Tree services, small sawmills and landowners move felled logs with skid steer loaders. On pallet forks the logs roll off, and a chain needs a helper standing beside the load. They need a log grapple attachment that one driver works from the seat. It picks up a log, carries it or drags it by one end, and lays it down in line with the loader or across it. A dragged log must swing without wrenching the loader's arms, yet its near end must be kept off the loader. Between logs the driver also pushes brush aside.

It works in mud, bark and rain, is stored outdoors and is greased with a hand gun. The operator's manual must stay with it. The loader has one double-acting auxiliary circuit, with its couplers on the left arm.

The maker is a general attachment builder with saws, thermal cutting, presses, plate rolls, machining, welding and painting. Forgings, castings, gears, heat treatment, springs, hydraulics, rubber and plastics come from suppliers.

| Target | Limit |
|---|---|
| Volume | 300 a year |
| Production cost | 1,900 US dollars at most |
| Lifted log | 900 kg, no yield at 1.5 times this |
| Opening between jaw tips | 1,100 mm or more |
| Smallest log held | 150 mm diameter |
| Mass | 250 kg at most |
| Load ahead of loader face | 1,100 mm at most |
| Direction of log | free to turn; can be held in line and crosswise, both ways |
| Hand force to release it | 100 N at most |
| Free swing, fore-aft and sideways | 30° or more each way |
| Loader face | ISO 24410; plate 1,143 mm wide, latch pins 31.75 mm thick at 825 mm centres |
| Oil | 207 bar; ISO 16028 1/2 in couplers, one male, one female |

**Design reasoning**

Sizes are in millimetres: x forward from the loader face, z up from the frame's soles.

**What the log asks for**

1. **Loads.** A 900 kg log weighs about 9 kN, so nothing may yield at 13.5 kN. I hang it 991 ahead of the loader face. That leaves 109 of the allowed reach unused and keeps the tipping moment down. Lip and latch ledge are about 420 apart, so the lip is pulled forward with 9 kN × 991 / 420 = 21 kN.

2. **One circuit grips; the log does the turning.** A hydraulic rotator would need a second circuit, or a selector valve wired to the cab, and more hoses past the swivel. Cost and the single circuit rule it out. The grapple turns freely, a spring brings it back, and a pin locks it.

**Getting over the log**

3. **An arched box boom.** The loader's plate sets the frame's top at 531, but the grapple needs a nose at 978 to hang from. A straight strut between them would have its top at about 757 at x = 500. The arch is at 950 there, which leaves the difference as room for the log. Two 6 mm S355 sides stand 106 apart over their faces. Through the hose openings, 0.202 m from the load, they are 91 deep less the 36 high hole. Alone they see 13.5 kN × 0.202 m / 13,200 mm³ = 207 MPa there, and the deck and belly skin lower this. Hoses run inside.

4. **A log rest.** Two toothed 10 mm arch plates under the boom catch the near end of a dragged log. Their notches also set the boom sides' spacing for welding.

**Letting it hang, turn and stop**

5. **Swivel.** A 49.8 shaft of pre-hardened 42CrMo4 turns in a greased sleeve 100 long. Three M10 bolts carry it through a cap washer and flange onto a bronze thrust washer, at 9 kN / 993 mm² = 9 MPa. A rolling bearing would turn more easily, but it needs seals against mud and costs more. The washer wins on cost.

6. **Universal joint.** A short chain would swing as freely, but could not pass the lock's hold to the forks. Two crossed pins, 43 apart in height, swing both ways and still carry torque. The yokes are 12 mm plate bent at an inside radius of 12, so they are ordered in the cold-forming grade, S355MC.

7. **Return, stop and lock.** A spring pulls with about 300 N on the flange's arm. A 20 mm dowel meets a stop plate at 92° each way, just past the crosswise lock holes. The lock pin enters the flange by 8. A quarter turn of its lever runs down a cam on the tube's rim and parks the pin 9.5 lower.

**Closing two forks with one cylinder**

8. **One cylinder and two links.** Two 45 mm cylinders would push 33 kN each, but nothing would keep the forks together and each needs its own hoses. Instead one cylinder drives the wide fork's ears, and two links pull the narrow fork in with it. A spacer behind the piston stops it 4 short of fully in, because the jaws would otherwise open so wide that the narrow fork struck the log rest when turned crosswise. The 148.4 of stroke left turns the wide fork 103° and the narrow one 110°, so the tips pass. The narrow fork is 152 wide and nests in the 180 between the wide fork's tines, to hold small logs.

9. **Bore.** 63.5 at 207 bar pushes 3,167 mm² × 20.7 MPa = 65.6 kN. After the first 8 of stroke its lever on the wide fork is at least 63.6. With the narrow fork unloaded that gives 4.2 kNm, as much as the whole log hung 0.46 m from the pivot, just short of the tip at 0.49 m. A 50.8 bore would hold it at only 0.30 m.

10. **Links.** With the narrow fork blocked at full stroke, the links carry 65.6 × 63.6 / 52.1 = 80 kN, or 40 kN each. They are cranked to pass under the cylinder's eye. There the 10 × 58 section lies 27 off the pull: 69 + 193 = 262 MPa, within S355.

11. **Pins.** All are of 42CrMo4. The cross pins and stub pins are 24.85 in 25 bores. Each stub pin takes a link's 40 kN about 15 past its shoulder, which gives 398 MPa; the notch there has still to be worked out for repeated stalls. Stock cylinder eyes take 25 pins too, but at a stall such a rod pin would see an estimated 760 to 1,050 MPa. With the narrow fork unloaded, its pivot pin takes the same 65.6 kN across a gap of 38 against the rod pin's 37, so up to 1,050 × 38 / 37 = 1,078 MPa. If either broke, the log would drop. The flagged pins are therefore 31.85 in 32 bores, which leaves 1,078 × (24.85 / 31.85)³ = 512 MPa, against a yield of about 750 for quenched and tempered 42CrMo4 of this size, and the cylinder's eyes are made to order. The wide fork's pivot pin is as thick, so that both forks share bosses, bushes and shims. The flagged pins are induction hardened and cannot turn in their seats, so wear falls on greased, replaceable bushes.

**Meeting the loader**

12. **Frame.** The end plates lean in 3° and are 1,147 apart at the lip. The lip is 6 mm S235. Under 21 kN forward and 9 kN down it bends at about 115 MPa, before the attachment's own weight. The latch openings leave 34.6 fore and aft for the 31.75 pins. A toothed blade along the foot, backed by five ribs, pushes brush.

13. **Hoses.** They stand in a free loop over a sprung mast on the left, run through the boom, and hang in a bight to the cylinder so that the grapple can turn. They are compact two-wire hoses that take a 65 bend radius. A 2 mm orifice in the base port slows the closing stroke. A trapped hose could burst, spray oil and drop the log, so the cylinder has a pilot-operated check valve at its base port, and burst-proof sleeves, not in the model yet, cover the free hoses.

**Making 300 a year**

No die or mould pays at this volume, and the cost aim favours self-locating plate.

- Plates, tines and links: laser cut, with tabs and slots for location.
- Lip, blade, yokes, bridges and cheeks: laser cut and bent. Holes near bends are drilled afterwards.
- Boom skins and horn covers: rolled to plain arcs.
- Bosses and sleeve: turned, then reamed in line after welding.
- Socket: turned, spot-faced and cross-drilled.
- Flagged pins: turned, hardened, ground and zinc-flake coated.
- Weldments: MIG welded in fixtures and powder coated, with bores and threads masked.
- Bought: cylinder with its check valve, hoses with their sleeves, couplers, bushes, fasteners, 13 grease nipples and a manual canister.

**Order of assembly**

1. Weld the frame. Tack the boom, set its sides in the log rest's notches, then weld both.
2. Pass the shaft through the upper yoke and weld them. Weld cross, head, forks and links. Coat.
3. Press in the bushes; hang the links on the narrow fork's stub pins.
4. Lay forks and cylinder in the head, fit the rod pin, shim the forks and pin them.
5. Fit lock spring, pin and lever.
6. Push the shaft up through the sleeve; add thrust washer, flange with dowel, cap washer and bolts.
7. Fit eyebolt and centring spring.
8. Pin on cross and lower yoke; bolt the grapple to the spigot with its M20 bolt.
9. Fit mast, hoses, clamps and couplers. The hoses pass outside the upper yoke's loops.
10. Fit guard and canister; grease and test.

**Check against the brief**

| Target | Verdict |
|---|---|
| 300 a year | met: no dedicated tooling beyond fixtures |
| Cost | not costed, so parts and shop hours must be priced against the 1,900 dollars before release; served by one cylinder, no rotator, the plain thrust washer and cut-and-bent plate; the check valve, hose sleeves and made-to-order eyes add to it |
| 900 kg at 1.5 times | to be tested by proof load; by sum the boom's sides alone reach 207 MPa at the hose openings and the yokes 233 MPa, against 355, and the lip 1.5 × 115 = 173 against 235, before the attachment's own weight |
| Opening | met: about 1,140 |
| 150 mm log | to be tested; estimated to close on 130 |
| Mass | met: 230 kg |
| Reach | met: 991 |
| Turning and holding | range and locks met by sum: 92° each way, locks at 0 and 90°. Room at the log rest not yet shown. With the jaws fully open and the narrow fork to the rear, its corner reaches 650 from the swivel's axis at the height of the log rest, which is 991 − 320 = 671 off. That is for a grapple hanging plumb. Empty, it hangs with the narrow fork lower and further in, which adds room: that fork, the links and the cylinder pull with an estimated 5.5 kg m on their side of the axis, the wide fork and head floor with 4.2 on theirs. How far the hoses push it is still to be tested; if that uses up the room, the spacer behind the piston must grow, within the 40 or so that the opening has to spare |
| Release force | to be tested; estimated 70 N |
| Swing | met with the grapple in line: joint stops near 60 and 65°, and swung back it strikes the log rest or boom at an estimated 45 to 50°. Missed crosswise with the jaws well open: with the narrow fork to the rear, its back meets the log rest before 30°, and fully open it hangs only 671 − 650 = 21 from it. The unused reach can't cure this. Question to the buyer: is less swing acceptable there, or is a larger boom worth its cost? |
| Loader face | width and latch pins met; other sizes to be gauged on a loader |
| Oil | met: cylinder and couplers rated 250 bar, hoses 280 |
| Greasing, manual | met: nipples and canister |
| Mud, rain, storage outdoors | served by coatings, grease and the boom's drain hole; rust and wear to be tested |
| Work from the seat | met for gripping and lifting; missed for the lock, whose lever on the boom's nose is turned by hand. Question to the buyer: may the driver get down for it, or must a cable reach the seat? |

Trade-offs I accept:

- The leaning end plates guide the loader's plate closely only at the lip; at the soles they are 1,202 apart.
- Washer friction may leave the empty grapple about 8° off centre, so the driver nudges it before locking.
- The lock is for placing logs and stays out while dragging. The stop is not for slewing a jammed log; what it bears if that happens has still to be worked out.

Still open:

- The wide fork's slender tine ends reach yield if one tip takes the whole push. They must be made deeper or of stronger steel.
- Ramming a crosswise log back against the boom can still trap a hose and burst it. The check valve then holds the log and the sleeve catches the spray, but the hose is lost. The bights need a guard or another route.

To the buyer: your answers on the swing and the lock hold up the release. The size, mass and cost of a larger boom have still to be worked out, and the model that follows doesn't have one.

design.py (build123d, millimetres) builds the pieces and their assembly, and ends with product, the parts list, where each made piece names the folder of its shop programs. Its other words: bodies: what moves as one, the first standing still; joins: how the copies of a body hold; joints: a tree, each at 0 in the pose drawn; holds_by: the pair that keeps a setting, or hand, or load; flexible: thin and springy; stops: copies that meet at the end of a range; loops: pins that close a linkage; followers: pushed along until they touch; springs: their two ends; cables: drawn only; order: each copy with the way it comes from, and how far; show: about six seconds of the product at work; stands: false if it is held, hung or bolted down; mounted: what a wall, door or bench holds; part_of: the larger machine; carries: the load of its use; yearly: how many are made in a year; spec: the ratings, loads, sizes and flows of such a product; turn: leaves its place by turning; aside: pushed off its place meanwhile. Part 1 of 2:

FILE: design.py
"""Log grapple for a skid steer loader: a back frame, an arched boom, a locking swivel, a universal joint and two forks on one cylinder."""
from math import asin, atan2, cos, degrees, radians, sin, sqrt, tan

from build123d import *

# x runs forward from the loader face, z up from the soles of the end plates. A corner is (u, v) or (u, v, radius).
LIFT = 28.6  # the soles above the floor, which the wide fork's teeth touch
SHEET, SKIN, PLATE, CHEEK, HEAVY = 2, 5, 6, 8, 10  # plate thicknesses
GAP, SEAM = 0.2, 0.1  # play of tabs and spigots, root gap of seams
TAB = 32
TAB_SLOT = 7.5  # the narrowest slot in heavy plate
UP = (Align.CENTER, Align.CENTER, Align.MIN)
DOWN = (Align.CENTER, Align.CENTER, Align.MAX)
SIDES = (-1, 1)

# Back frame, for a loader face to ISO 24410 / SAE J2513. It takes a plate 1143 wide and latch pins 31.75 thick at 825 centres; its other sizes are not gauged
FRAME_HALF, SPLAY = 601, 3  # inner faces of the end plates at the sole, and their lean
END_OUTLINE = [(-46, 514, 3), (-14, 552, 15), (14, 545, 40), (122, 546, 22), (122, 440, 20), (45, 438, 42), (45, 281, 35), (128, 182, 40),
               (133, 85, 200), (185, 0, 11), (78, 0, 30), (-8, 68, 50), (-58, 38, 8), (-73, 70, 5)]
END_TABS, TAB_RELIEF = (184, 475), 3
BACK_FOOT, BACK_TAB_Y = 90, 382
BACK_HOLES, BACK_HOLE_D = [(s * 62, z) for s in SIDES for z in (191, 441)], 9
BEAM_TOP, BEAM_UNDER, BEAM_FRONT, BEAM_BEND = 531, 451, 112, 8
LIP_ROOT, LIP, LIP_ANGLE, LIP_NOTCH = -8, 42, 45, 6
GUSSET_Y = 397
LEDGE_Z, LEDGE, LEDGE_ANGLE, LATCH_DEEP = 101, 68, 30, 40
LATCH_OPENINGS = [(240, 282), (338, 444)]
WEB_Z, WEB_FRONT = 182, 106.7
BLADE_LINE = [(7.6, 252.2), (116, 186, 17), (121, 118, 17), (150, 20)]
BLADE_TEETH, BLADE_PITCH = 30, 38
RIBS, RIB_PITCH, RIB_TOE, RIB_SNIPE = 5, 200, (128, 36), 12  # behind the blade

# Boom: an arc is given by its centre, its middle radius and the slopes at its ends
BOOM_HALF, BOOM_KINK, BOOM_END = 53, 920, (997, 35.1)
SKIN_CENTRE, SKIN_R, SKIN_SLOPES, SKIN_HALF, SKIN_NECK = (880, -52), 1071.5, (51, 16.5), 248, 56
SKIN_FLARE = [(141, SKIN_HALF), (324, 112), (564, SKIN_NECK)]  # along the arc from its foot, across
SKIN_SLOT = 18
SKIN_SLOTS = [((-46, 138), (-26, 123)), ((-8, 93), (12, 80)), ((-46, 218), (11, 153)), ((28, 126), (79, 80)), ((11, 221), (56, 172)),
              ((72, 144), (153, 82)), ((69, 220), (106, 182)), ((123, 156), (233, 80)), ((125, 220), (171, 180)), ((192, 154), (324, 80))]
BELLY_CENTRE, BELLY_R, BELLY_FOOT, BELLY_HALF = (950, 33), 860, 79, 60
BELLY_FLARE, WING_SLOPE, WING_HALF = 95, 59.5, (165, 243, 262)  # the wings on which a log's end bears, mostly
BELLY_NECK = BOOM_HALF - 1  # through the log rest it stands back from the boom's sides, clear of the notches
DRAIN = 30  # at the lowest point of the hollow boom
HOSE_OVAL, SIDE_CLAMP = (789, 934), (831, 959)
DECK_TOP = 978
ARCH_X, ARCH_TIP = (218, 310), (290, 340)
ARCH_CROWN, ARCH_TEETH = 421, 17
HORN_LINE = [(56, 669), (140, 555, 400), (298, 462, 150), (298, 346)]

# Swivel and its lock
SWIVEL_X = 991
SHAFT, SHAFT_PLAY, SHAFT_FLATS, SHAFT_HEAD = 50, 0.2, 43, 60
FLATS_PLAY = 0.6  # the hexagon goes into a laser-cut hole, which tapers
SLEEVE_D, SLEEVE_Z = 65, (887, 987)
NIPPLE_Z = 937
FLANGE_Z, FLANGE_T, FLANGE_R, FLANGE_BACK, ARM = SLEEVE_Z[1] + PLATE, 20, 84, 21, 65
CAP_Z, CAP_PCD, CAP_TAP, SHAFT_SHORT = FLANGE_Z + FLANGE_T, 28, 23, 0.5
TURN, STOP_ARM, STOP_D, STOP_L, STOP_PRESS = 92, 47, 20, 40, 0.03  # a dowel through the flange ends the turn just past the side holes
STOP_BOSS, STOP_T, STOP_Z = 24, 12, DECK_TOP + 2  # the arm's radius round the dowel, the stop plate's thickness and the dowel's lower end
STOP_OUTLINE, STOP_INNER = [(7, -64, 3), (45, -64, 15), (100, 0, 24), (45, 64, 15), (7, 64, 3)], 41
LOCK_X, LOCK_D, LOCK_NECK, LOCK_Z = SWIVEL_X + ARM, 38, 32, (911, 988)
LOCK_HEAD, LOCK_HOLE, LOCK_COLLAR, LOCK_STEM, LOCK_PLAY, LOCK_SEAT = 22, 23, 17.5, 16, 0.3, 935
LOCK_BITE, LOCK_TRAVEL = 8, 12.5  # the pin's depth in the flange, and its travel to the collar
LOCK_SPRING = dict(wire=1.6, outer=21.3, active_coils=5, free_length=44.5, fitted_length=38, ends="closed")
LOCK_NOTCH, LOCKED, PARKED = 12.4, 14, 4.5  # the notches' width, and how deep the lever lies in each
RAMP_SLOPE, RAMP_END = 22, 19.5  # between them it starts gently, while the pin is still loaded
LEVER_D, LEVER_L, LEVER_ANGLE, LEVER_SWING = 12, 90, 135, 90
LEVER_M, LEVER_STUD, LEVER_NECK, LEVER_RELIEF = 10, 14, 7.7, 3  # its thread, set with threadlocker
LEVER_Z = LOCK_Z[0] + LOCKED - LEVER_D / 2
STAY_Z = 930
SPRING = dict(wire=5.5, outer=44, active_coils=28, free_length=229, fitted_length=280, ends="hooks")  # 300 N at centre
SPRING_Z, LUG_X, HOOK_ARM, HOOK_HOLE, HOOK_END, EYEBOLT = FLANGE_Z + FLANGE_T / 2, 600, 72, 10, 12, 60
HOOK_X = SWIVEL_X - HOOK_ARM + 1.2  # the middle of the hook's wire, whose curve bears on both rims of the hole
EYE_X = HOOK_X - SPRING["fitted_length"] - 1.6

# Guard and canister
GUARD_FOOT, GUARD_TOP, GUARD_BOLT_Z = DECK_TOP + 0.5, 1055, 999
FLAP_HALF, FLAP_ARCH = 41, 36
GUARD_HALF = [(582, 42), (861, 99, 4), (1043, 99, 40)]
GUARD_LINE = [*GUARD_HALF, (1103, 0, 45), *[(x, -y, *r) for x, y, *r in GUARD_HALF[::-1]]]
CAN_Z, CAN_D, CAN_X, CAN_FOOT = 1119, 92, (552, 612, 665, 870), 6
CAN_BOLTS = [(895, 0), (622, -24), (622, 24)]  # the rear two go in from below, for room under the collar

# Hose mast and clamps
MAST, MAST_D, MAST_WALL, MAST_TOP, MAST_PCD = (65, 505), 26.9, 2.6, 1024, 78
HOSE_D, HOSE_PINCH = 17.5, 1.5  # two 3/8 in compact two-wire hoses, 3.3 m long, 280 bar, least bend radius 65; their chafe sleeves at the plates' edges and burst sleeves on the free lengths are left off
MAST_CLAMPS, CLAMP_W, CLAMP_T, CLAMP_DEEP = (747, 1008), 28, 3, 13
CLAMP_L = MAST_D + 2 * (HOSE_D - HOSE_PINCH + CLAMP_T)  # short enough for the curls to press the hoses against the mast
COIL_WIRE, COIL_R, COIL_PITCH, COIL_TURNS = 7, 19.5, 7.1, 16
COIL_GRIP = 0.7  # the coil is wound this much smaller than it sits on its plugs
PLUG_D, PLUG_L, PLUG_DRAIN, PLUG_TOP = 32.06, 28, 8, 662
FRAME_CLAMP, CLAMP_BOSS_D, CLAMP_BOSS_H = (62, 85), 16, HOSE_D - HOSE_PINCH
COUPLER_Z, COUPLER_Y = 1021, (472, 540)  # ISO 16028, 1/2 in
NPT, JIC = (21.3, 1.814, 15), (14.3, 1.411, 12)  # 1/2-14 NPT at the couplers, 9/16-18 JIC at the cylinder: diameter, pitch, depth
HOSE_BEND = 90  # the radius of the loop in which the hoses' free ends stand over the mast
BIGHT, BIGHT_FRONT, BIGHT_RISE = 185, 85, 160  # how far each hose loops out past its port, before it and above it

# Pins, bosses and the universal joint
PIN_BORE, PIN, BUSH_D, BUSH_PRESS = 25, 24.85, 32, 0.06  # the split bushes are 0.5 over their seats as sold, drawn sprung in
BOSS_L, BOSS_D, BOSS_NECK, BUSH_BOSS_D, BUSH_BOSS_NECK, LINK_BOSS_L, CHEEK_BOSS_L = 34, 42, 35, 45, 40, 27, 19
MAIN_BORE, MAIN_PIN, MAIN_BUSH_D = 32, 31.85, 40  # for the flagged pins, which the cylinder bends
MAIN_BOSS_D, MAIN_BOSS_NECK, MAIN_BUSH_BOSS_D, MAIN_BUSH_BOSS_NECK = 48, 41, 53, 47
SIDE_PLAY, SHIM = 2, 1  # on each side, between weldments of the linkage; at the forks, shims take up what the welds leave of it
BOSS_NIPPLE, NIPPLE_TAP, NIPPLE_RECESS, STUB_GREASE = 22, 8, 16, 26
STUB_SHOULDER, STUB_FILLET = HEAVY + SIDE_PLAY - 0.5, 2  # the shoulder keeps the link off the tine
STUB_END, CLIP_GROOVE, CLIP_SLOT = 3, 23.9, 1.3  # groove to DIN 471
STUB_GROOVE = HEAVY + SIDE_PLAY + LINK_BOSS_L + 4 + 0.7  # past the tine, the link, its washer and their end play
UPPER_PIN_Z, LOWER_PIN_Z = 822, 779
YOKE_HALF, YOKE_W, YOKE_H, YOKE_T, YOKE_BEND = 60, 94, 64, 12, 12  # of the cold-forming grade, S355MC
CROSS_L, CROSS_PIN_L, KEEPER = 2 * (YOKE_HALF - YOKE_T - 1), 2 * (YOKE_HALF - HEAVY + BOSS_L), 10
CROSS_RECESS, CROSS_GREASE = 11, 77  # the nipple's seat and the grease outlet, from the pin's end
LOOP_D, LOOP_R, LOOP_LEG, LOOP_X, LOOP_Z = 6, 15, 13, 28, 36  # the loops swing in under the boom, so the hoses pass outside them
SOCKET_D, SOCKET_BOLT_Z, SOCKET_HOLE, SPIGOT_SEAT = 76, 685, 20.5, LOWER_PIN_Z - YOKE_H + YOKE_T
SOCKET_BOLT, SOCKET_THREAD = 120, 46  # M20 to ISO 4014: its plain shank reaches through the spigot
NUT_WASHER = (21, 37, 3)  # under its nut
NUT_SEAT_D, NUT_SEAT = 40, SOCKET_D / 2 - NUT_WASHER[2]  # the washer's spot face, and how far this lies from the axis
PITCH, SWAY = 65.5, 59.5  # how far the grapple swings before a yoke's leg meets the head of the shaft or of the spigot

# Grapple: (y, z) in the plane of the forks
HEAD_HALF, HEAD_END, SHOULDER_Z, ROOF_Z, ROOF_HALF, ROOF_END, HEAD_FOOT = 121, 241, 574, 651, 63, 101, 378
HIGH_PIVOT, LOW_PIVOT = Vector(-200, 535), Vector(196, 418)
STUB, EAR = Vector(-79, -50), Vector(-60, 74)  # from the narrow and the wide fork's pivot
ROD_PIN = LOW_PIVOT + EAR
FLOOR_Z, FLOOR_Y, FLOOR_TAB = 401, (-25, 118), 80
FLAG, FLAG_BOLT, FLAG_ANGLES = 60, 8, (-16, 164, -32)
NARROW_HALF, WIDE_HALF = 76, 100
NARROW_BRIDGE = [(-206, -38), (-274, -66, 17), (-316, -105)]
WIDE_BRIDGE = [(14, 56), (122, 15, 17), (152, -40)]
NARROW_TIP, WIDE_TIP = Location((-396, -366), -68), Location((256, -380), -124)  # the tip plates' bends and headings
TIP_HEEL, TIP_BLADE, TIP_TOOTH, TIP_BEND, TIP_STEP = 48, 60, 17, 18, 14
LINK_HALF = NARROW_HALF - HEAVY - SIDE_PLAY
LINK_EYE, LINK_CRANK, LINK_DEEP = 33, (78, 104, 2), 56  # its crank from, to and top edge, and its depth there
LINK_L = (ROD_PIN - HIGH_PIVOT - STUB).length
BORE, ROD, BARREL, STROKE, CLOSED = 63.5, 38, 73, 152.4, 326.5  # 2-1/2 x 6 in cylinder, its inside
RAM_EYE, RAM_SHORT = 26, 4  # its eyes' radius, and the spacer behind its piston that keeps the narrow fork off the log rest
RAM_OUT = (ROD_PIN - HIGH_PIVOT).length - CLOSED
PORTS, PORT_Z, PORT_BORES = (48, 243), 52, (2, 7)  # the base port is an orifice, for a stroke of over a second
BAR, LOG = 207, 9000  # oil pressure, and the weight of the heaviest log in newtons


def rounded(*corners):
    """A face with straight sides and rounded corners."""
    with BuildSketch() as face:
        with BuildLine():
            FilletPolyline([c[:2] for c in corners], radius=[sum(c[2:]) for c in corners], close=True)
        make_face()
    return face.sketch


def mirrored(*corners):
    """The same, from the half that lies at +u."""
    return rounded(*corners, *[(-u, *rest) for u, *rest in corners[::-1] if u])


def strip(thickness, *corners):
    """The section of a bent plate about its middle line."""
    with BuildSketch() as section:
        with BuildLine():
            FilletPolyline([c[:2] for c in corners], radius=[c[2] for c in corners[1:-1]])
        trace(line_width=thickness)
    return section.sketch


def heading(a, b):
    return degrees(atan2(b[1] - a[1], b[0] - a[0]))


def polar(start, length, angle):
    return start[0] + length * cos(radians(angle)), start[1] + length * sin(radians(angle))


def panel(a, b):
    """The plane of a flange that runs from a to b in (x, z), with its origin at a."""
    along = Vector(b[0] - a[0], 0, b[1] - a[1]).normalized()
    return Plane((a[0], 0, a[1]), along, along.cross(Vector(0, 1, 0)))


def tangent(centre, radius, slope):
    """The plane that touches an arc of the boom where it has that slope."""
    point = polar(centre, radius, 90 + slope)
    return panel(point, polar(point, 1, slope))


def end_face(side):
    return Plane((0, side * FRAME_HALF, 0), (1, 0, 0), (0, side * cos(radians(SPLAY)), sin(radians(SPLAY))))


def half_width(z):
    return FRAME_HALF - z * tan(radians(SPLAY))


def between_ends(part):
    for side in SIDES:
        part = part.split(end_face(side).offset(-SEAM), Keep.BOTTOM)
    return part


# Back frame
def make_back_plate():
    with BuildPart() as plate:
        with BuildSketch(Plane.YZ):
            add(mirrored(*[(half_width(z), z) for z in (BACK_FOOT, BEAM_TOP - PLATE)]))
            for side in SIDES:
                with Locations(Location((side * FRAME_HALF, 0), side * SPLAY)), Locations(*[(0, z) for z in END_TABS]):
                    Rectangle(2 * HEAVY, TAB)
                    with GridLocations(0, TAB + 2 * TAB_RELIEF, 1, 2):
                        Circle(TAB_RELIEF, mode=Mode.SUBTRACT)
                with Locations(*[(side * BACK_TAB_Y, z + PLATE / 2) for z in (WEB_Z, BEAM_UNDER)]):
                    Rectangle(TAB + GAP, PLATE + GAP, mode=Mode.SUBTRACT)
            with Locations(*BACK_HOLES):
                Circle(BACK_HOLE_D / 2, mode=Mode.SUBTRACT)
        extrude(amount=PLATE)
    return plate.part


def make_end_plate():
    with BuildPart() as plate:
        with BuildSketch(Plane.XZ):
            add(rounded(*END_OUTLINE))
            with Locations(*[(PLATE / 2, z) for z in END_TABS]):
                Rectangle(TAB_SLOT, TAB + GAP, mode=Mode.SUBTRACT)
        extrude(amount=HEAVY / 2, both=True)
    return plate.part


def make_top_beam():
    """An angle whose top flange runs on into the lip that hangs on the loader."""
    top, front, bend = BEAM_TOP - PLATE / 2, BEAM_FRONT - PLATE / 2, BEAM_BEND + PLATE / 2
    edge = polar((LIP_ROOT, top), -LIP, LIP_ANGLE)
    with BuildPart() as beam:
        with BuildSketch(Plane.XZ):
            add(strip(PLATE, edge, (LIP_ROOT, top, bend), (front, top, bend), (front, BEAM_UNDER)))
        extrude(amount=FRAME_HALF, both=True)
        with BuildSketch(panel(edge, (LIP_ROOT, top))):
            with Locations(*[(0, s * GUSSET_Y) for s in SIDES]):
                Polygon((0, -40), (LIP_NOTCH, -15), (LIP_NOTCH, 15), (0, 40), align=None)
        extrude(amount=PLATE, both=True, mode=Mode.SUBTRACT)
        with Locations((*MAST, BEAM_TOP)), PolarLocations(MAST_PCD / 2, 3, 60):
            Hole(3, PLATE)  # M6
    return between_ends(beam.part)


def make_lip_gusset():
    knee = (LIP_ROOT - PLATE / 2 * tan(radians(LIP_ANGLE / 2)), BEAM_TOP)
    heel = polar(knee, LIP_NOTCH - LIP, LIP_ANGLE)
    with BuildPart() as gusset:
        with BuildSketch(Plane.XZ):
            add(rounded(heel, knee, (85, BEAM_TOP), (85, 546, 3), (heel[0], 591, 26)))
        extrude(amount=HEAVY / 2, both=True)
    return gusset.part


def make_latch_ledge():
    top = LEDGE_Z + HEAVY * cos(radians(LEDGE_ANGLE))
    root, edge = half_width(top), half_width(top - LEDGE * sin(radians(LEDGE_ANGLE)))
    with BuildPart() as ledge:
        with BuildSketch(panel((0, LEDGE_Z), polar((0, LEDGE_Z), 1, LEDGE_ANGLE))):
            Polygon((0, -root), (0, root), (-LEDGE, edge), (-LEDGE, -edge), align=None)
            for near, far in LATCH_OPENINGS:
                with Locations(*[(0, s * (near + far) / 2) for s in SIDES]):
                    RectangleRounded(2 * LATCH_DEEP, far - near, 3, mode=Mode.SUBTRACT)
        extrude(amount=HEAVY)
    return ledge.part


def make_web(z, front):
    """Closes the box of the beam or of the blade, and is tabbed into the back plate."""
    with BuildPart() as web:
        with BuildSketch(Plane.XY.offset(z)):
            with Locations((PLATE, 0)):
                Rectangle(front - PLATE, 2 * FRAME_HALF, align=(Align.MIN, Align.CENTER))
            with Locations(*[(PLATE / 2, s * BACK_TAB_Y) for s in SIDES]):
                Rectangle(PLATE, TAB)
        extrude(amount=PLATE)
    return between_ends(web.part)


def make_blade():
    with BuildPart() as blade:
        with BuildSketch(Plane.XZ):
            add(strip(PLATE, *BLADE_LINE))
        extrude(amount=FRAME_HALF, both=True)
        with BuildSketch(panel(BLADE_LINE[-1], BLADE_LINE[-2])):
            with GridLocations(0, BLADE_PITCH, 1, BLADE_TEETH):
                Circle(13)
        extrude(amount=PLATE, both=True, mode=Mode.SUBTRACT)
    return between_ends(blade.part)


def make_blade_rib():
    """Backs the blade down to its teeth; its upper corners clear the web's seams."""
    knee, crease, edge = (corner[:2] for corner in BLADE_LINE[1:])
    with BuildPart() as rib:
        with BuildSketch(Plane.XZ):
            Polygon((PLATE, BACK_FOOT), RIB_TOE, (edge[0] - 5, RIB_TOE[1]), crease, (knee[0], WEB_Z - RIB_SNIPE), (knee[0] - RIB_SNIPE, WEB_Z),
                    (PLATE + RIB_SNIPE, WEB_Z), (PLATE, WEB_Z - RIB_SNIPE), align=None)
            add(strip(PLATE + 2 * SEAM, *BLADE_LINE), mode=Mode.SUBTRACT)
        extrude(amount=PLATE / 2, both=True)
    return rib.part


# Boom and log rest
def make_boom_side(side):
    skin_r, belly_r, middle = SKIN_R - SKIN / 2 - SEAM, BELLY_R + PLATE / 2 + SEAM, side * (BOOM_HALF - PLATE / 2)
    rear, deck, nose = PLATE, DECK_TOP - PLATE, (BOOM_END[0], side * BOOM_END[1])
    with BuildPart() as plate:
        with BuildSketch():
            add(strip(PLATE, (rear, middle), (BOOM_KINK, middle, 17), nose))
        extrude(amount=deck)
        with BuildSketch(Plane.XZ):
            with Locations(SKIN_CENTRE):
                Circle(skin_r)
            with Locations(Location(SKIN_CENTRE, 90 + SKIN_SLOPES[0])):
                Rectangle(skin_r, 100, align=Align.MIN)
            with Locations((polar(SKIN_CENTRE, skin_r, 90 + SKIN_SLOPES[1])[0], 0)):
                Rectangle(SWIVEL_X, deck, align=Align.MIN)
            with Locations(BELLY_CENTRE):
                Circle(belly_r, mode=Mode.SUBTRACT)
                Rectangle(SWIVEL_X, belly_r, align=Align.MIN, mode=Mode.SUBTRACT)
            blade = [(x, z + 3.6) for x, z, *_ in BLADE_LINE[:2]]
            Polygon((0, -belly_r), (2 * belly_r, -belly_r), (2 * belly_r, blade[1][1]), blade[1], polar(blade[0], -10, heading(*blade)), align=None, mode=Mode.SUBTRACT)
            front, under, top = BEAM_FRONT + SEAM, BEAM_UNDER - SEAM, BEAM_TOP + SEAM  # round the beam, with an arch for the hoses
            add(rounded((0, under), (front, under), (front, top), (88, 566, 25), (24, 566, 14), (24, top), (0, top)), mode=Mode.SUBTRACT)
            with Locations(HOSE_OVAL):
                Ellipse(31, 18, mode=Mode.SUBTRACT)
            with Locations(SIDE_CLAMP):
                Circle(3, mode=Mode.SUBTRACT)  # M6
        extrude(amount=BOOM_HALF, both=True, mode=Mode.INTERSECT)
        with BuildSketch(Plane((*nose, NIPPLE_Z), Vector(nose) - Vector(BOOM_KINK, middle), Vector(nose[1] - middle, BOOM_KINK - nose[0]))):
            SlotOverall(40, 28)  # room for the grease gun
        extrude(amount=PLATE, both=True, mode=Mode.SUBTRACT)
    return plate.part


def skin_plane(along):
    return tangent(SKIN_CENTRE, SKIN_R, SKIN_SLOPES[0] - degrees(along / SKIN_R))

def make_top_skin():
    start, flare = polar(SKIN_CENTRE, SKIN_R, 90 + SKIN_SLOPES[0]), 254
    knee = polar(start, (SKIN / 2 - start[0]) / cos(radians(SKIN_SLOPES[0])), SKIN_SLOPES[0])
    with BuildPart() as skin:
        with BuildSketch(Plane.XZ):
            with BuildLine():
                FilletPolyline((SKIN / 2, BEAM_TOP), knee, start, radius=12.5)
                CenterArc(SKIN_CENTRE, SKIN_R, 90 + SKIN_SLOPES[0], SKIN_SLOPES[1] - SKIN_SLOPES[0])
            trace(line_width=SKIN)
        extrude(amount=SKIN_HALF, both=True)
        with BuildSketch(skin_plane(flare)):
            with BuildLine():
                edge = ThreePointArc([(s - flare, y) for s, y in SKIN_FLARE])
                Polyline(edge @ 1, (SKIN_R, SKIN_NECK), (SKIN_R, SKIN_HALF), edge @ 0)
            make_face()
            mirror(about=Plane.XZ)
        extrude(amount=100, both=True, mode=Mode.SUBTRACT)
        for (s0, y0), (s1, y1) in SKIN_SLOTS:
            along = max(0, (s0 + s1) / 2)
            with BuildSketch(skin_plane(along)):
                for side in SIDES:
                    SlotCenterPoint(((s0 + s1) / 2 - along, side * (y0 + y1) / 2), (s1 - along, side * y1), SKIN_SLOT)
            extrude(amount=2 * SKIN, both=True, mode=Mode.SUBTRACT)
        with BuildSketch(skin_plane(0)), Locations(*[(-8, s * (BOOM_HALF - PLATE / 2)) for s in SIDES]):
            Rectangle(120, 4, align=(Align.MAX, Align.CENTER))  # slits for welding to the boom sides
        extrude(amount=40, both=True, mode=Mode.SUBTRACT)
    return skin.part

def make_belly_skin():
    top, wing = BELLY_CENTRE[1] + BELLY_R, 64
    arch = degrees(asin((BELLY_CENTRE[0] - ARCH_X[1] - HEAVY - 5) / BELLY_R))
    with BuildPart() as skin:
        for first, last, half in ((0, arch, BELLY_FLARE), (arch, WING_SLOPE, BELLY_NECK), (WING_SLOPE, BELLY_FOOT, WING_HALF[2])):
            with BuildSketch(Plane.XZ):
                with BuildLine():
                    CenterArc(BELLY_CENTRE, BELLY_R, 90 + first, last - first)
                trace(line_width=PLATE)
            extrude(amount=half, both=True)
        with BuildSketch(tangent(BELLY_CENTRE, BELLY_R, arch - 8)):
            with BuildLine():
                edge = TangentArc((220, BELLY_HALF), (-125, BELLY_FLARE), tangent=(-1, 0))
                Polyline(edge @ 1, (BELLY_R, BELLY_FLARE), (BELLY_R, BELLY_HALF), edge @ 0)
            make_face()
            mirror(about=Plane.XZ)
        extrude(amount=250, both=True, mode=Mode.SUBTRACT)
        with BuildSketch(tangent(BELLY_CENTRE, BELLY_R, wing)):
            with BuildLine():
                edge = ThreePointArc((70, WING_HALF[0]), (-45, WING_HALF[1]), (-150, WING_HALF[2]))
                Polyline(edge @ 1, (-150, 300), (70, 300), edge @ 0)
            make_face()
            mirror(about=Plane.XZ)
        extrude(amount=50, both=True, mode=Mode.SUBTRACT)
        with BuildSketch(tangent(BELLY_CENTRE, BELLY_R, BELLY_FOOT)):
            Circle(DRAIN / 2)
        extrude(amount=PLATE, both=True, mode=Mode.SUBTRACT)
        with BuildSketch(Plane.XY.offset(top)):
            add(rounded((BELLY_CENTRE[0], -BELLY_HALF), (SWIVEL_X + 44, -36, 38), (SWIVEL_X + 44, 36, 38), (BELLY_CENTRE[0], BELLY_HALF)))
            with Locations((SWIVEL_X, 0)):
                Circle((SLEEVE_D + GAP) / 2, mode=Mode.SUBTRACT)
        extrude(amount=PLATE / 2, both=True)
    return skin.part


def make_deck():
    rear = polar(SKIN_CENTRE, SKIN_R - SKIN / 2, 90 + SKIN_SLOPES[1])[0] + SEAM
    with BuildPart() as deck:
        with BuildSketch(Plane.XY.offset(DECK_TOP)):
            add(rounded(*GUARD_LINE))
            offset(amount=SHEET / 2, kind=Kind.INTERSECTION)
            with Locations((rear, 0)):
                Rectangle(200, 2 * SKIN_NECK, align=(Align.MIN, Align.CENTER))
            for x, d in ((SWIVEL_X, SLEEVE_D), (LOCK_X, LOCK_NECK)):
                with Locations((x, 0)):
                    Circle((d + GAP) / 2, mode=Mode.SUBTRACT)
        extrude(amount=-PLATE)
    return deck.part


def make_arch_plate(x):
    """One face of the log rest. Its notch spaces the boom's sides, which are only tacked until it is on."""
    notch = BELLY_CENTRE[1] + sqrt((BELLY_R - PLATE / 2) ** 2 - (BELLY_CENTRE[0] - x) ** 2) - GAP
    with BuildPart() as plate:
        with BuildSketch(Plane.YZ.offset(x)):
            add(mirrored((BOOM_HALF + SEAM, notch), (BOOM_HALF + SEAM, 675), (60, 675), (144, 560, 394), (304, 465, 156), (304, 330, 5), (ARCH_TIP[0], 330), ARCH_TIP))
            with BuildLine():
                arch = ThreePointArc(ARCH_TIP, (0, ARCH_CROWN), (-ARCH_TIP[0], ARCH_TIP[1]))
                Line(arch @ 0, arch @ 1)
            make_face(mode=Mode.SUBTRACT)
            with Locations(*[arch @ ((k + 0.5) / ARCH_TEETH) - Vector(0, 7) for k in range(ARCH_TEETH)]):
                Circle(14, mode=Mode.SUBTRACT)
        extrude(amount=HEAVY)
    return plate.part


def make_horn_cover():
    with BuildPart() as cover:
        with BuildSketch(Plane.YZ):
            add(strip(SKIN, *HORN_LINE))
        extrude(amount=(ARCH_X[1] - ARCH_X[0] - HEAVY) / 2, both=True)
    return cover.part


# Swivel
def make_sleeve():
    with BuildPart() as sleeve:
        Cylinder(SLEEVE_D / 2, SLEEVE_Z[1] - SLEEVE_Z[0], align=UP)
        Hole(SHAFT / 2)
        chamfer(sleeve.edges().filter_by(GeomType.CIRCLE), 1)
        with Locations(Plane.ZX.offset(SLEEVE_D / 2) * Pos(NIPPLE_Z - SLEEVE_Z[0], 0)):
            Hole(3, 10)  # M6
    return sleeve.part


def make_swivel_shaft():
    """The upper yoke hangs on its head."""
    seat = UPPER_PIN_Z + YOKE_H - YOKE_T - CAP_Z
    with BuildPart() as shaft:
        with Locations((0, 0, -SHAFT_SHORT)):  # short of the cap washer, which must press on the flange
            Cylinder((SHAFT - SHAFT_PLAY) / 2, -seat - SHAFT_SHORT, align=DOWN)
        with Locations((0, 0, seat)):
            Cylinder(SHAFT_HEAD / 2, PLATE, align=DOWN)
        chamfer([*shaft.edges().group_by(Axis.Z)[0], *shaft.edges().group_by(Axis.Z)[-1]], 1)
        with BuildSketch():
            Circle(SHAFT)
            RegularPolygon((SHAFT_FLATS - FLATS_PLAY) / 2, 6, major_radius=False, mode=Mode.SUBTRACT)
        extrude(amount=-FLANGE_T, mode=Mode.SUBTRACT)
        with PolarLocations(CAP_PCD / 2, 3):
            Hole(5, SHAFT_SHORT + CAP_TAP)  # M10
    return shaft.part


def make_thrust_washer():
    with BuildPart() as washer:
        Cylinder(SLEEVE_D / 2, PLATE, align=UP)
        Hole(SHAFT / 2 + 0.25)
    return washer.part


def make_spring_flange():
    """Its arm tapers from a round about the stop dowel to a round about the spring's hole."""
    taper = asin((STOP_BOSS - HOOK_END) / (HOOK_ARM - STOP_ARM))
    shoulder, apex = -STOP_ARM - STOP_BOSS * tan(taper / 2), -HOOK_ARM - HOOK_END / sin(taper)
    with BuildPart() as flange:
        with BuildSketch() as outline:
            Circle(FLANGE_R)
            with Locations((-FLANGE_BACK, 0)):  # clear of the spring at full turn
                Rectangle(FLANGE_R, 2 * FLANGE_R, align=(Align.MAX, Align.CENTER), mode=Mode.SUBTRACT)
            add(rounded((0, -STOP_BOSS), (0, STOP_BOSS), (shoulder, STOP_BOSS, STOP_BOSS), (apex, 0, HOOK_END), (shoulder, -STOP_BOSS, STOP_BOSS)))
            fillet([v for v in outline.vertices() if abs(v.X + FLANGE_BACK) < GAP], 14)
            RegularPolygon(SHAFT_FLATS / 2, 6, major_radius=False, mode=Mode.SUBTRACT)
        extrude(amount=FLANGE_T)
        with PolarLocations(ARM, 3, -90, 270):
            Hole(LOCK_HOLE / 2)
        with Locations((-STOP_ARM, 0)):
            Hole((STOP_D - STOP_PRESS) / 2)
        with Locations((-HOOK_ARM, 0)):
            Hole(HOOK_HOLE / 2)
    return flange.part


def make_stop_plate():
    """It has a seat for the flange's dowel at each end of the turn, and backs the lock tube's neck."""
    with BuildPart() as plate:
        with BuildSketch():
            add(rounded(*STOP_OUTLINE))
            Circle(STOP_INNER, mode=Mode.SUBTRACT)
            with Locations(*[polar((0, 0), -STOP_ARM, s * TURN) for s in SIDES]):
                Circle((STOP_D + GAP) / 2, mode=Mode.SUBTRACT)
            with Locations((ARM, 0)):
                Circle((LOCK_NECK + GAP) / 2, mode=Mode.SUBTRACT)
        extrude(amount=STOP_T)
    return plate.part


def make_cap_washer():
    with BuildPart() as washer:
        Cylinder(SLEEVE_D / 2, HEAVY, align=UP)
        with PolarLocations(CAP_PCD / 2, 3):
            Hole(5.5)
    return washer.part


def lock_ramp():
    """The deep notch and the ramp that leaves it, as (across, depth) from the tube's lower rim."""
    r = LOCK_NOTCH / 2
    with BuildLine() as ramp:
        Line((r, 0), (r, LOCKED - r))
        notch = CenterArc((0, LOCKED - r), r, 0, 90 + RAMP_SLOPE)
        TangentArc(notch @ 1, (-RAMP_END, 0), tangent=notch % 1)
    return ramp.line


def make_lock_tube():
    """The lever stands in the deep notch to lock. Swung along the ramp it draws the pin, and drops into the shallow notch."""
    with BuildPart() as tube:
        Cylinder(LOCK_D / 2, DECK_TOP - PLATE - LOCK_Z[0], align=UP)
        Cylinder(LOCK_NECK / 2, LOCK_Z[1] - LOCK_Z[0], align=UP)
        Hole(LOCK_STEM / 2)
        with Locations((0, 0, LOCK_SEAT - LOCK_Z[0])):
            Cylinder(LOCK_HEAD / 2, LOCK_Z[1] - LOCK_SEAT, align=UP, mode=Mode.SUBTRACT)
        Box(LOCK_NOTCH, LOCK_D, PARKED, align=UP, mode=Mode.SUBTRACT)
        with BuildSketch(Plane.YZ.offset(-LOCK_NOTCH / 2)):
            with BuildLine():
                add(lock_ramp())
                Line((-RAMP_END, 0), (LOCK_NOTCH / 2, 0))
            make_face()
        extrude(amount=LOCK_D, dir=(1, 0, 0), mode=Mode.SUBTRACT)
    return tube.part


def make_lock_stay():
    with BuildPart() as stay:
        with BuildSketch():
            add(rounded((12, -24), (ARM + 29, -30, 27), (ARM + 29, 30, 27), (12, 24)))
            Circle(SLEEVE_D / 2 + GAP, mode=Mode.SUBTRACT)
            with Locations((ARM, 0)):
                Circle((LOCK_D + GAP) / 2, mode=Mode.SUBTRACT)
        extrude(amount=HEAVY)
    return stay.part


def make_lock_pin():
    shoulder = LOCK_SEAT + LOCK_SPRING["fitted_length"] - LEVER_Z
    with BuildPart() as pin:
        with Locations((0, 0, 1 - LEVER_M)):
            Cylinder((LOCK_STEM - LOCK_PLAY) / 2, shoulder + LEVER_M - 1, align=UP)
        with Locations((0, 0, shoulder)):
            Cylinder((LOCK_HEAD - LOCK_PLAY) / 2, FLANGE_Z + LOCK_BITE - LEVER_Z - shoulder, align=UP)
            Cylinder(LOCK_COLLAR / 2, LOCK_SPRING["fitted_length"] - LOCK_TRAVEL, align=DOWN)  # stops on the spring's seat
        chamfer(pin.edges().sort_by(Axis.Z)[-1], 2)
        chamfer(pin.edges().sort_by(Axis.Z)[0], 1)
        with Locations(Plane.YZ):
            Hole(LEVER_M / 2)
    return pin.part


def make_lock_lever():
    with BuildPart() as lever:
        Cylinder(LEVER_D / 2, LEVER_L, align=UP)
        Cylinder(LEVER_NECK / 2, LEVER_RELIEF, align=DOWN)
        with Locations((0, 0, -LEVER_RELIEF)):
            Cylinder(LEVER_M / 2, LEVER_STUD - LEVER_RELIEF, align=DOWN)
        chamfer([lever.edges().sort_by(Axis.Z)[k] for k in (0, -1)], 1)
    return lever.part


def make_spring(spring):
    with BuildPart() as coil:
        Cylinder(spring["outer"] / 2, spring["fitted_length"], align=UP)
        Hole(spring["outer"] / 2 - spring["wire"])
    return coil.part


def make_spring_lug():
    with BuildPart() as lug:
        with BuildSketch():
            add(strip(PLATE, (42, -39), (PLATE / 2, -24, 11), (PLATE / 2, 24, 11), (42, 39)))
        extrude(amount=50)
        with Locations(Plane.YZ * Pos(0, SPRING_Z - DECK_TOP)):
            Cylinder(6.5, 2 * PLATE, mode=Mode.SUBTRACT)
    return lug.part


# Guard
def guard_seats():
    """Where the four bolts bear on the skirt; z points outward."""
    seats = []
    for k, share in ((0, 0.44), (2, 0.52), (3, 0.48), (5, 0.56)):
        a, b = (Vector(*corner[:2], GUARD_BOLT_Z) for corner in GUARD_LINE[k:k + 2])
        seats.append(Plane(a + (b - a) * share, a - b, Vector(0, 0, 1).cross(b - a)).offset(SHEET / 2).location)
    return seats


def make_guard_skirt():
    with BuildPart() as skirt:
        with BuildSketch(Plane.XY.offset(GUARD_FOOT)):
            add(strip(SHEET, *GUARD_LINE))
        extrude(amount=GUARD_TOP - SHEET - GUARD_FOOT)
        with Locations(*guard_seats()):
            Hole(3.75, 2 * SHEET)
    return skirt.part


def make_guard_top():
    """Its flap closes the guard's tail, with an arch for a spanner on the eyebolt's nut."""
    tail, middle = GUARD_HALF[0][0], GUARD_TOP - SHEET / 2
    with BuildPart() as top:
        with BuildSketch(Plane.XY.offset(GUARD_TOP)):
            add(rounded(*GUARD_LINE))
            offset(amount=SHEET / 2, kind=Kind.INTERSECTION)
            with Locations(*CAN_BOLTS):
                Circle(3.3, mode=Mode.SUBTRACT)
        extrude(amount=-SHEET)
        with BuildSketch(Plane.XZ):
            add(strip(SHEET, (tail, middle), (tail - 2 * SHEET, middle, 1.5 * SHEET), (tail - 2 * SHEET, GUARD_FOOT)))
        extrude(amount=FLAP_HALF, both=True)
        with BuildSketch(Plane.YZ.offset(tail)), Locations((0, GUARD_FOOT)):
            SlotOverall(2 * (GUARD_TOP - GUARD_FOOT - 15), FLAP_ARCH, rotation=90)
        extrude(amount=-3 * SHEET, mode=Mode.SUBTRACT)
    return top.part


def make_guard_tab():
    with BuildPart() as tab:
        with BuildSketch():
            add(mirrored((15, DECK_TOP - GUARD_BOLT_Z), (15, 14, 6)))
            Circle(3, mode=Mode.SUBTRACT)  # M6
        extrude(amount=-PLATE)
    return tab.part


# Hose mast and clamps
def make_mast_foot():
    with BuildPart() as foot:
        with BuildSketch():
            add(rounded(*[(*polar((0, 0), MAST_PCD / 2 + 22 if k % 2 else 40, 60 * k), 20 if k % 2 else 60) for k in range(6)]))
            Circle(MAST_D / 2 - MAST_WALL, mode=Mode.SUBTRACT)
            with PolarLocations(MAST_PCD / 2, 3, 60):
                Circle(3.75, mode=Mode.SUBTRACT)
        extrude(amount=HEAVY)
    return foot.part


def make_coil_plug():
    with BuildPart() as plug:
        Cylinder(PLUG_D / 2, PLUG_L, align=UP)
        chamfer(plug.edges().sort_by(Axis.Z)[-1], 2)
        Cylinder((MAST_D - GAP) / 2 - MAST_WALL, 6, align=DOWN)
        Hole(PLUG_DRAIN / 2)
    return plug.part


def make_mast_coil():
    with BuildPart() as coil:
        with BuildLine():
            path = Helix(COIL_PITCH, COIL_PITCH * COIL_TURNS, COIL_R)
        with BuildSketch(Plane(path @ 0, z_dir=path % 0)):
            Circle(COIL_WIRE / 2)
        sweep(is_frenet=True)
    return coil.part


def make_mast():
    with BuildPart() as mast:
        Cylinder(MAST_D / 2, MAST_TOP - PLUG_TOP, align=UP)
        Hole(MAST_D / 2 - MAST_WALL)
        with Locations(Plane.YZ), Locations(*[(0, z - PLUG_TOP) for z in MAST_CLAMPS]):
            Hole(4.25)
    return mast.part


def make_clamp_boss():
    with BuildPart() as boss:
        Cylinder(CLAMP_BOSS_D / 2, CLAMP_BOSS_H, align=UP)
        Hole(4)  # M8
    return boss.part


def make_twin_clamp():
    end = CLAMP_L / 2 - CLAMP_T - CLAMP_DEEP
    with BuildPart() as clamp:
        with BuildSketch(Plane.YZ):
            with BuildLine():
                curls = [CenterArc((s * end, -CLAMP_DEEP), CLAMP_DEEP + CLAMP_T / 2, 90, -90 * s) for s in SIDES]
                Line(curls[0] @ 0, curls[1] @ 0)
            trace(line_width=CLAMP_T)
        extrude(amount=CLAMP_W / 2, both=True)
        Hole(4.5)
    return clamp.part


def make_single_clamp():
    with BuildPart() as clamp:
        with BuildSketch(Plane.YZ):
            with BuildLine():
                FilletPolyline((8, CLAMP_T / 2), (-16, CLAMP_T / 2), (-16, 9.5), radius=4.5)
                JernArc((-16, 9.5), (0, 1), (HOSE_D - HOSE_PINCH + CLAMP_T) / 2, 175)
            trace(line_width=CLAMP_T)
        extrude(amount=CLAMP_W / 2, both=True)
        Hole(3.3)
    return clamp.part


# Universal joint
def make_boss(length, outer=BOSS_D, neck=BOSS_NECK, bore=PIN_BORE, plate=HEAVY, hole=None):
    """Its neck goes through a plate. hole: (diameter, height, depth) from the +y side."""
    with BuildPart() as boss:
        Cylinder(neck / 2, plate, align=UP)
        with Locations((0, 0, plate)):
            Cylinder(outer / 2, length - plate, align=UP)
        Hole(bore / 2)
        chamfer(boss.edges().group_by(Axis.Z)[-1], 1)
        if hole:
            with Locations(Plane.ZX.offset(outer / 2) * Pos(hole[1], 0)):
                Hole(hole[0] / 2, hole[2])
    return boss.part


def make_pin_boss():
    return make_boss(BOSS_L)


def make_keeper_boss():
    return make_boss(BOSS_L, hole=(6.5, BOSS_L - KEEPER, BOSS_D))


def make_cheek_boss():
    return make_boss(CHEEK_BOSS_L, MAIN_BOSS_D, MAIN_BOSS_NECK, MAIN_BORE, CHEEK)


def make_ear_boss():
    return make_boss(BOSS_L, MAIN_BOSS_D, MAIN_BOSS_NECK, MAIN_BORE)


def make_link_boss():
    return make_boss(LINK_BOSS_L, BUSH_BOSS_D, BUSH_BOSS_NECK, BUSH_D)


def make_greased_boss():
    return make_boss(BOSS_L, MAIN_BUSH_BOSS_D, MAIN_BUSH_BOSS_NECK, MAIN_BUSH_D, hole=(6, BOSS_NIPPLE, 10))


def make_yoke():
    leg, web, bend, half = YOKE_HALF - YOKE_T / 2, YOKE_H - YOKE_T / 2, YOKE_BEND + YOKE_T / 2, YOKE_W / 2
    with BuildPart() as yoke:
        with BuildSketch(Plane.YZ):
            add(strip(YOKE_T, (-leg, -35), (-leg, web, bend), (leg, web, bend), (leg, -35)))
        extrude(amount=half, both=True)
        with BuildSketch(Plane.XZ):
            add(mirrored((13, -35, 5), (41, -3, 10), (half, web - bend), (half, YOKE_H)))
            Circle((BOSS_NECK + GAP) / 2, mode=Mode.SUBTRACT)
        extrude(amount=YOKE_HALF, both=True, mode=Mode.INTERSECT)
        Hole(SHAFT / 2)
    return yoke.part


def make_hose_loop():
    with BuildPart() as loop:
        with BuildLine():
            Line((-LOOP_R, 0), (-LOOP_R, LOOP_LEG))
            CenterArc((0, LOOP_LEG), LOOP_R, 180, -180)
            Line((LOOP_R, LOOP_LEG), (LOOP_R, 0))
        with BuildSketch(Plane.XZ), Locations((-LOOP_R, 0)):
            Circle(LOOP_D / 2)
        sweep()
    return loop.part


def make_cross_tube():
    with BuildPart() as tube:
        Cylinder(BOSS_D / 2, CROSS_L)
        Hole(PIN_BORE / 2)
        chamfer(tube.edges().filter_by(GeomType.CIRCLE), 1)
    return tube.part


def make_cross_plate():
    with BuildPart() as plate:
        with BuildSketch(Plane.YZ):
            add(mirrored((27, -32, 26), (45, UPPER_PIN_Z - LOWER_PIN_Z + 4, 3)))
            Circle((BOSS_D + GAP) / 2, mode=Mode.SUBTRACT)
        extrude(amount=HEAVY / 2, both=True)
    return plate.part


def make_cross_pin():
    with BuildPart() as pin:
        Cylinder(PIN / 2, CROSS_PIN_L, align=DOWN)
        chamfer(pin.edges().filter_by(GeomType.CIRCLE), 1.5)
        CounterBoreHole(3, NIPPLE_RECESS / 2, CROSS_RECESS, CROSS_RECESS + NIPPLE_TAP)  # M6, sunk so that nothing strikes the nipple
        Hole(2.5, CROSS_GREASE + 3)
        with Locations(Plane.ZX.offset(PIN / 2)):
            with Locations((-CROSS_GREASE, 0)):
                Hole(2, PIN / 2)
            with Locations((KEEPER - CROSS_PIN_L, 0)):
                Hole(3.25, PIN)
    return pin.part


def make_spigot():
    with BuildPart() as spigot:
        Cylinder(35, HEAVY, align=UP)
        Cylinder((SHAFT - GAP) / 2, SPIGOT_SEAT - ROOF_Z - 6, align=DOWN)
        chamfer([*spigot.edges().group_by(Axis.Z)[0], *spigot.edges().group_by(Axis.Z)[-1]], 1.5)
        with Locations(Plane.ZX * Pos(SOCKET_BOLT_Z - SPIGOT_SEAT, 0)):
            Hole(SOCKET_HOLE / 2)
    return spigot.part

# Grapple head
def make_socket():
    with BuildPart() as socket:
        Cylinder(SOCKET_D / 2, LOWER_PIN_Z - YOKE_H - ROOF_Z - 0.5, align=UP)
        Hole(SHAFT / 2)
        chamfer(socket.edges().group_by(Axis.Z)[-1], 1)
        with Locations(Plane.ZX * Pos(SOCKET_BOLT_Z - ROOF_Z, 0)):
            Hole(SOCKET_HOLE / 2)
            with Locations((0, 0, NUT_SEAT)):
                Cylinder(NUT_SEAT_D / 2, SOCKET_D, align=UP, mode=Mode.SUBTRACT)
    return socket.part


def make_cheek(side):
    wall, roof, bend = HEAD_HALF - CHEEK / 2, ROOF_Z - CHEEK / 2, 14
    shoulder, eave = (side * wall, SHOULDER_Z), (side * ROOF_HALF, roof)
    slope = (Vector(eave) - Vector(shoulder)).length
    with BuildPart() as cheek:
        with BuildSketch(Plane.XZ):  # the foot turns in on the rolls, too short for the brake
            add(strip(CHEEK, (side * (wall - 1.2), HEAD_FOOT), (side * wall, HEAD_FOOT + 8, 70), (*shoulder, bend), (*eave, bend), (0, roof)))
        extrude(amount=HEAD_END, both=True)
        with BuildSketch(Plane.YZ):
            add(mirrored((222, HEAD_FOOT - 2), (222, HEAD_FOOT + 19), (HEAD_END + 5, 480, 300), (226, SHOULDER_Z - 5, 16), (200, SHOULDER_Z - 5), (200, ROOF_Z)))
            with Locations(HIGH_PIVOT, LOW_PIVOT):
                Circle((MAIN_BOSS_NECK + GAP) / 2, mode=Mode.SUBTRACT)
            with Locations((FLOOR_TAB, FLOOR_Z)):
                Rectangle(TAB + GAP, CHEEK + GAP, mode=Mode.SUBTRACT)
            if side > 0:
                with Locations(polar(tuple(HIGH_PIVOT), FLAG, FLAG_ANGLES[0]), polar(tuple(LOW_PIVOT), FLAG, FLAG_ANGLES[1])):
                    Circle((FLAG_BOLT + 1) / 2, mode=Mode.SUBTRACT)
        extrude(amount=HEAD_HALF, both=True, mode=Mode.INTERSECT)
        with BuildSketch(panel(shoulder, eave)):
            with BuildLine():
                edge = RadiusArc((5, 200), (slope - 8, ROOF_END), -160)
                Polyline(edge @ 1, (2 * slope, ROOF_END), (2 * slope, 200), edge @ 0)
            make_face()
            mirror(about=Plane.XZ)
        extrude(amount=slope, both=True, mode=Mode.SUBTRACT)
        with BuildSketch(Plane.XY.offset(ROOF_Z)):
            with BuildLine():
                edge = ThreePointArc((8 - ROOF_HALF, ROOF_END), (0, ROOF_END - 11), (ROOF_HALF - 8, ROOF_END))
                Line(edge @ 0, edge @ 1)
            make_face()
            mirror(about=Plane.XZ)
        extrude(amount=-CHEEK, mode=Mode.SUBTRACT)
    return cheek.part

def make_bulkhead():
    wall = HEAD_HALF - CHEEK
    with BuildPart() as plate:
        with BuildSketch(Plane.XZ):
            add(mirrored((0, ROOF_Z - CHEEK), (ROOF_HALF - 2.5, ROOF_Z - CHEEK, 12), (wall, SHOULDER_Z - 2, 12), (wall, 480), (101, 480), (88, 550, 100), (60, 599, 20), (0, 599)))
        extrude(amount=HEAVY / 2, both=True)
    return plate.part


def make_head_floor():
    with BuildPart() as floor:
        with BuildSketch(Plane.XY.offset(FLOOR_Z)):
            with Locations((0, FLOOR_Y[0])):
                Rectangle(2 * (HEAD_HALF - CHEEK), FLOOR_Y[1] - FLOOR_Y[0], align=(Align.CENTER, Align.MIN))
            with Locations((0, FLOOR_TAB)):
                Rectangle(2 * HEAD_HALF, TAB)
        extrude(amount=CHEEK / 2, both=True)
    return floor.part


# Forks, each about its pivot
def bridge_tab(line):
    return Location((Vector(line[0][:2]) + Vector(line[1][:2])) / 2, heading(*line[:2]))


def make_tine(back, belly, root, teeth, bridge, tip, side, pin, bolt=(), neck=BOSS_NECK):
    """back, belly: arcs that run to the tip; root: the corners between them; side: which flank of the tip plate is cut away."""
    with BuildPart() as tine:
        with BuildSketch():
            with BuildLine():
                outer, inner = ThreePointArc(back), ThreePointArc(belly)
                Line(outer @ 1, inner @ 1)
                FilletPolyline(back[0], *[c[:2] for c in root], belly[0], radius=[c[2] for c in root])
            make_face()
            for k in range(9):
                spot = inner.location_at(teeth + 18 * k, PositionMode.LENGTH)
                with Locations(spot.position + (inner.arc_center - spot.position).normalized() * 8):
                    Circle(11.5, mode=Mode.SUBTRACT)
            with Locations(tip * Pos(TIP_STEP - GAP, side * (20 - HEAVY / 2))):
                Rectangle(100, 40, align=(Align.MIN, Align.CENTER), mode=Mode.SUBTRACT)
            with Locations(bridge_tab(bridge)):
                Rectangle(TAB + GAP, TAB_SLOT, mode=Mode.SUBTRACT)
            Circle((MAIN_BUSH_BOSS_NECK + GAP) / 2, mode=Mode.SUBTRACT)
            with Locations(pin):
                Circle((neck + GAP) / 2, mode=Mode.SUBTRACT)
            for spot in bolt:
                with Locations(spot):
                    Circle((FLAG_BOLT + 1) / 2, mode=Mode.SUBTRACT)
        extrude(amount=HEAVY / 2, both=True)
    return tine.part


def make_narrow_tine():
    return make_tine([(-166, 13), (-392, -160), (-386, -412)], [(-120, -87), (-320, -160), (-370, -385)],
                     [(46, 45, 36), (32, -20, 20), (-30, -104, 8)], 212, NARROW_BRIDGE, NARROW_TIP, 1, STUB)


def make_wide_tine(bolt=False):
    return make_tine([(150, 23), (273, -160), (230, -427)], [(5, -52), (208, -186), (214, -424)],
                     [(-131, 136, 31), (-24, -52, 10)], 312, WIDE_BRIDGE, WIDE_TIP, 1, EAR, [polar(tuple(EAR), FLAG, FLAG_ANGLES[2])] * bolt, MAIN_BOSS_NECK)


def make_bridge(line, half):
    inner = half - HEAVY
    with BuildPart() as bridge:
        with BuildSketch(Plane.XZ):
            add(strip(PLATE, *line))
        extrude(amount=inner, both=True)
        with BuildSketch(panel(*line[:2])), Locations(((Vector(line[0]) - Vector(line[1][:2])).length / 2, 0)):
            Rectangle(TAB, 2 * half)
        extrude(amount=PLATE / 2, both=True)
        for end in line[::2]:
            with BuildSketch(panel(end, line[1])):
                with BuildLine():
                    edge = ThreePointArc((0, 8 - inner), (18, 0), (0, inner - 8))
                    Line(edge @ 0, edge @ 1)
                make_face()
            extrude(amount=PLATE, both=True, mode=Mode.SUBTRACT)
    return bridge.part


def make_tip_plate(half, teeth, bend):
    with BuildPart() as tip:
        with BuildSketch(Plane.XZ):
            add(strip(HEAVY, polar((0, 0), -TIP_HEEL, bend), (0, 0, 28), (TIP_STEP, 0)))
        extrude(amount=half - HEAVY, both=True)
        with BuildSketch():
            edge = [(TIP_BLADE + TIP_TOOTH * (k % 2), half * (k / teeth - 1)) for k in range(2 * teeth + 1)]
            Polygon((TIP_STEP, -half), *edge, (TIP_STEP, half), align=None)
        extrude(amount=HEAVY / 2, both=True)
    return tip.part


def make_stub_pin():
    with BuildPart() as pin:
        Cylinder(26, CHEEK, align=UP)
        Cylinder(BOSS_NECK / 2, STUB_SHOULDER, align=DOWN)
        Cylinder(PIN / 2, STUB_GROOVE + CLIP_SLOT + STUB_END, align=DOWN)
        fillet(pin.edges().filter_by(GeomType.CIRCLE).group_by(Axis.Z)[1].sort_by(SortBy.RADIUS)[0], STUB_FILLET)
        chamfer([*pin.edges().group_by(Axis.Z)[0], *pin.edges().group_by(Axis.Z)[-1]], 1)
        with BuildSketch(Plane.XY.offset(-STUB_GROOVE)):
            Circle(PIN)
            Circle(CLIP_GROOVE / 2, mode=Mode.SUBTRACT)
        extrude(amount=-CLIP_SLOT, mode=Mode.SUBTRACT)
        with Locations((0, 0, CHEEK)):
            CounterBoreHole(3, NIPPLE_RECESS / 2, CHEEK, CHEEK + NIPPLE_TAP)  # M6
            Hole(2.5, CHEEK + STUB_GREASE + 4)  # grease way
        with Locations(Plane.ZX.offset(PIN / 2) * Pos(-STUB_GREASE, 0)):
            Hole(2, PIN / 2)
    return pin.part


def make_link():
    """Cranked to pass under the cylinder's base eye, and deepest there."""
    first, last, top = LINK_CRANK
    with BuildPart() as link:
        with BuildSketch() as outline:
            Polygon(polar((0, 0), LINK_EYE, -107), (first, -LINK_DEEP), (last, -LINK_DEEP), (LINK_L, -20), (LINK_L, 22), (last, top), (first, top), polar((0, 0), LINK_EYE, 67), align=None)
            with Locations((0, 0), (LINK_L, 0)):
                Circle(LINK_EYE)
            fillet([v for v in outline.vertices() if LINK_EYE < v.X < LINK_L], 30)
            for x, neck in ((0, BUSH_BOSS_NECK), (LINK_L, MAIN_BUSH_BOSS_NECK)):
                with Locations((x, 0)):
                    Circle((neck + GAP) / 2, mode=Mode.SUBTRACT)
        extrude(amount=HEAVY / 2, both=True)
    return link.part


def make_pin(half):
    """Its flag sits on a thinner neck."""
    with BuildPart() as pin:
        with Locations((0, 0, -half)):
            Cylinder(MAIN_PIN / 2, 2 * half, align=UP)
        with Locations((0, 0, half)):
            Cylinder(PIN / 2, PLATE + 4, align=UP)
        chamfer([*pin.edges().group_by(Axis.Z)[0], *pin.edges().group_by(Axis.Z)[-1]], 1.5)
    return pin.part


def make_pin_flag():
    with BuildPart() as flag:
        with BuildSketch():
            add(rounded((-22, -25.5, 21), (FLAG + 14, -12, 13), (FLAG + 14, 12, 13), (-22, 25.5, 21)))
            Circle(PIN_BORE / 2, mode=Mode.SUBTRACT)
            with Locations((FLAG, 0)):
                Rectangle(FLAG_BOLT + 0.5, FLAG_BOLT + 0.5, mode=Mode.SUBTRACT)
        extrude(amount=PLATE)
    return flag.part
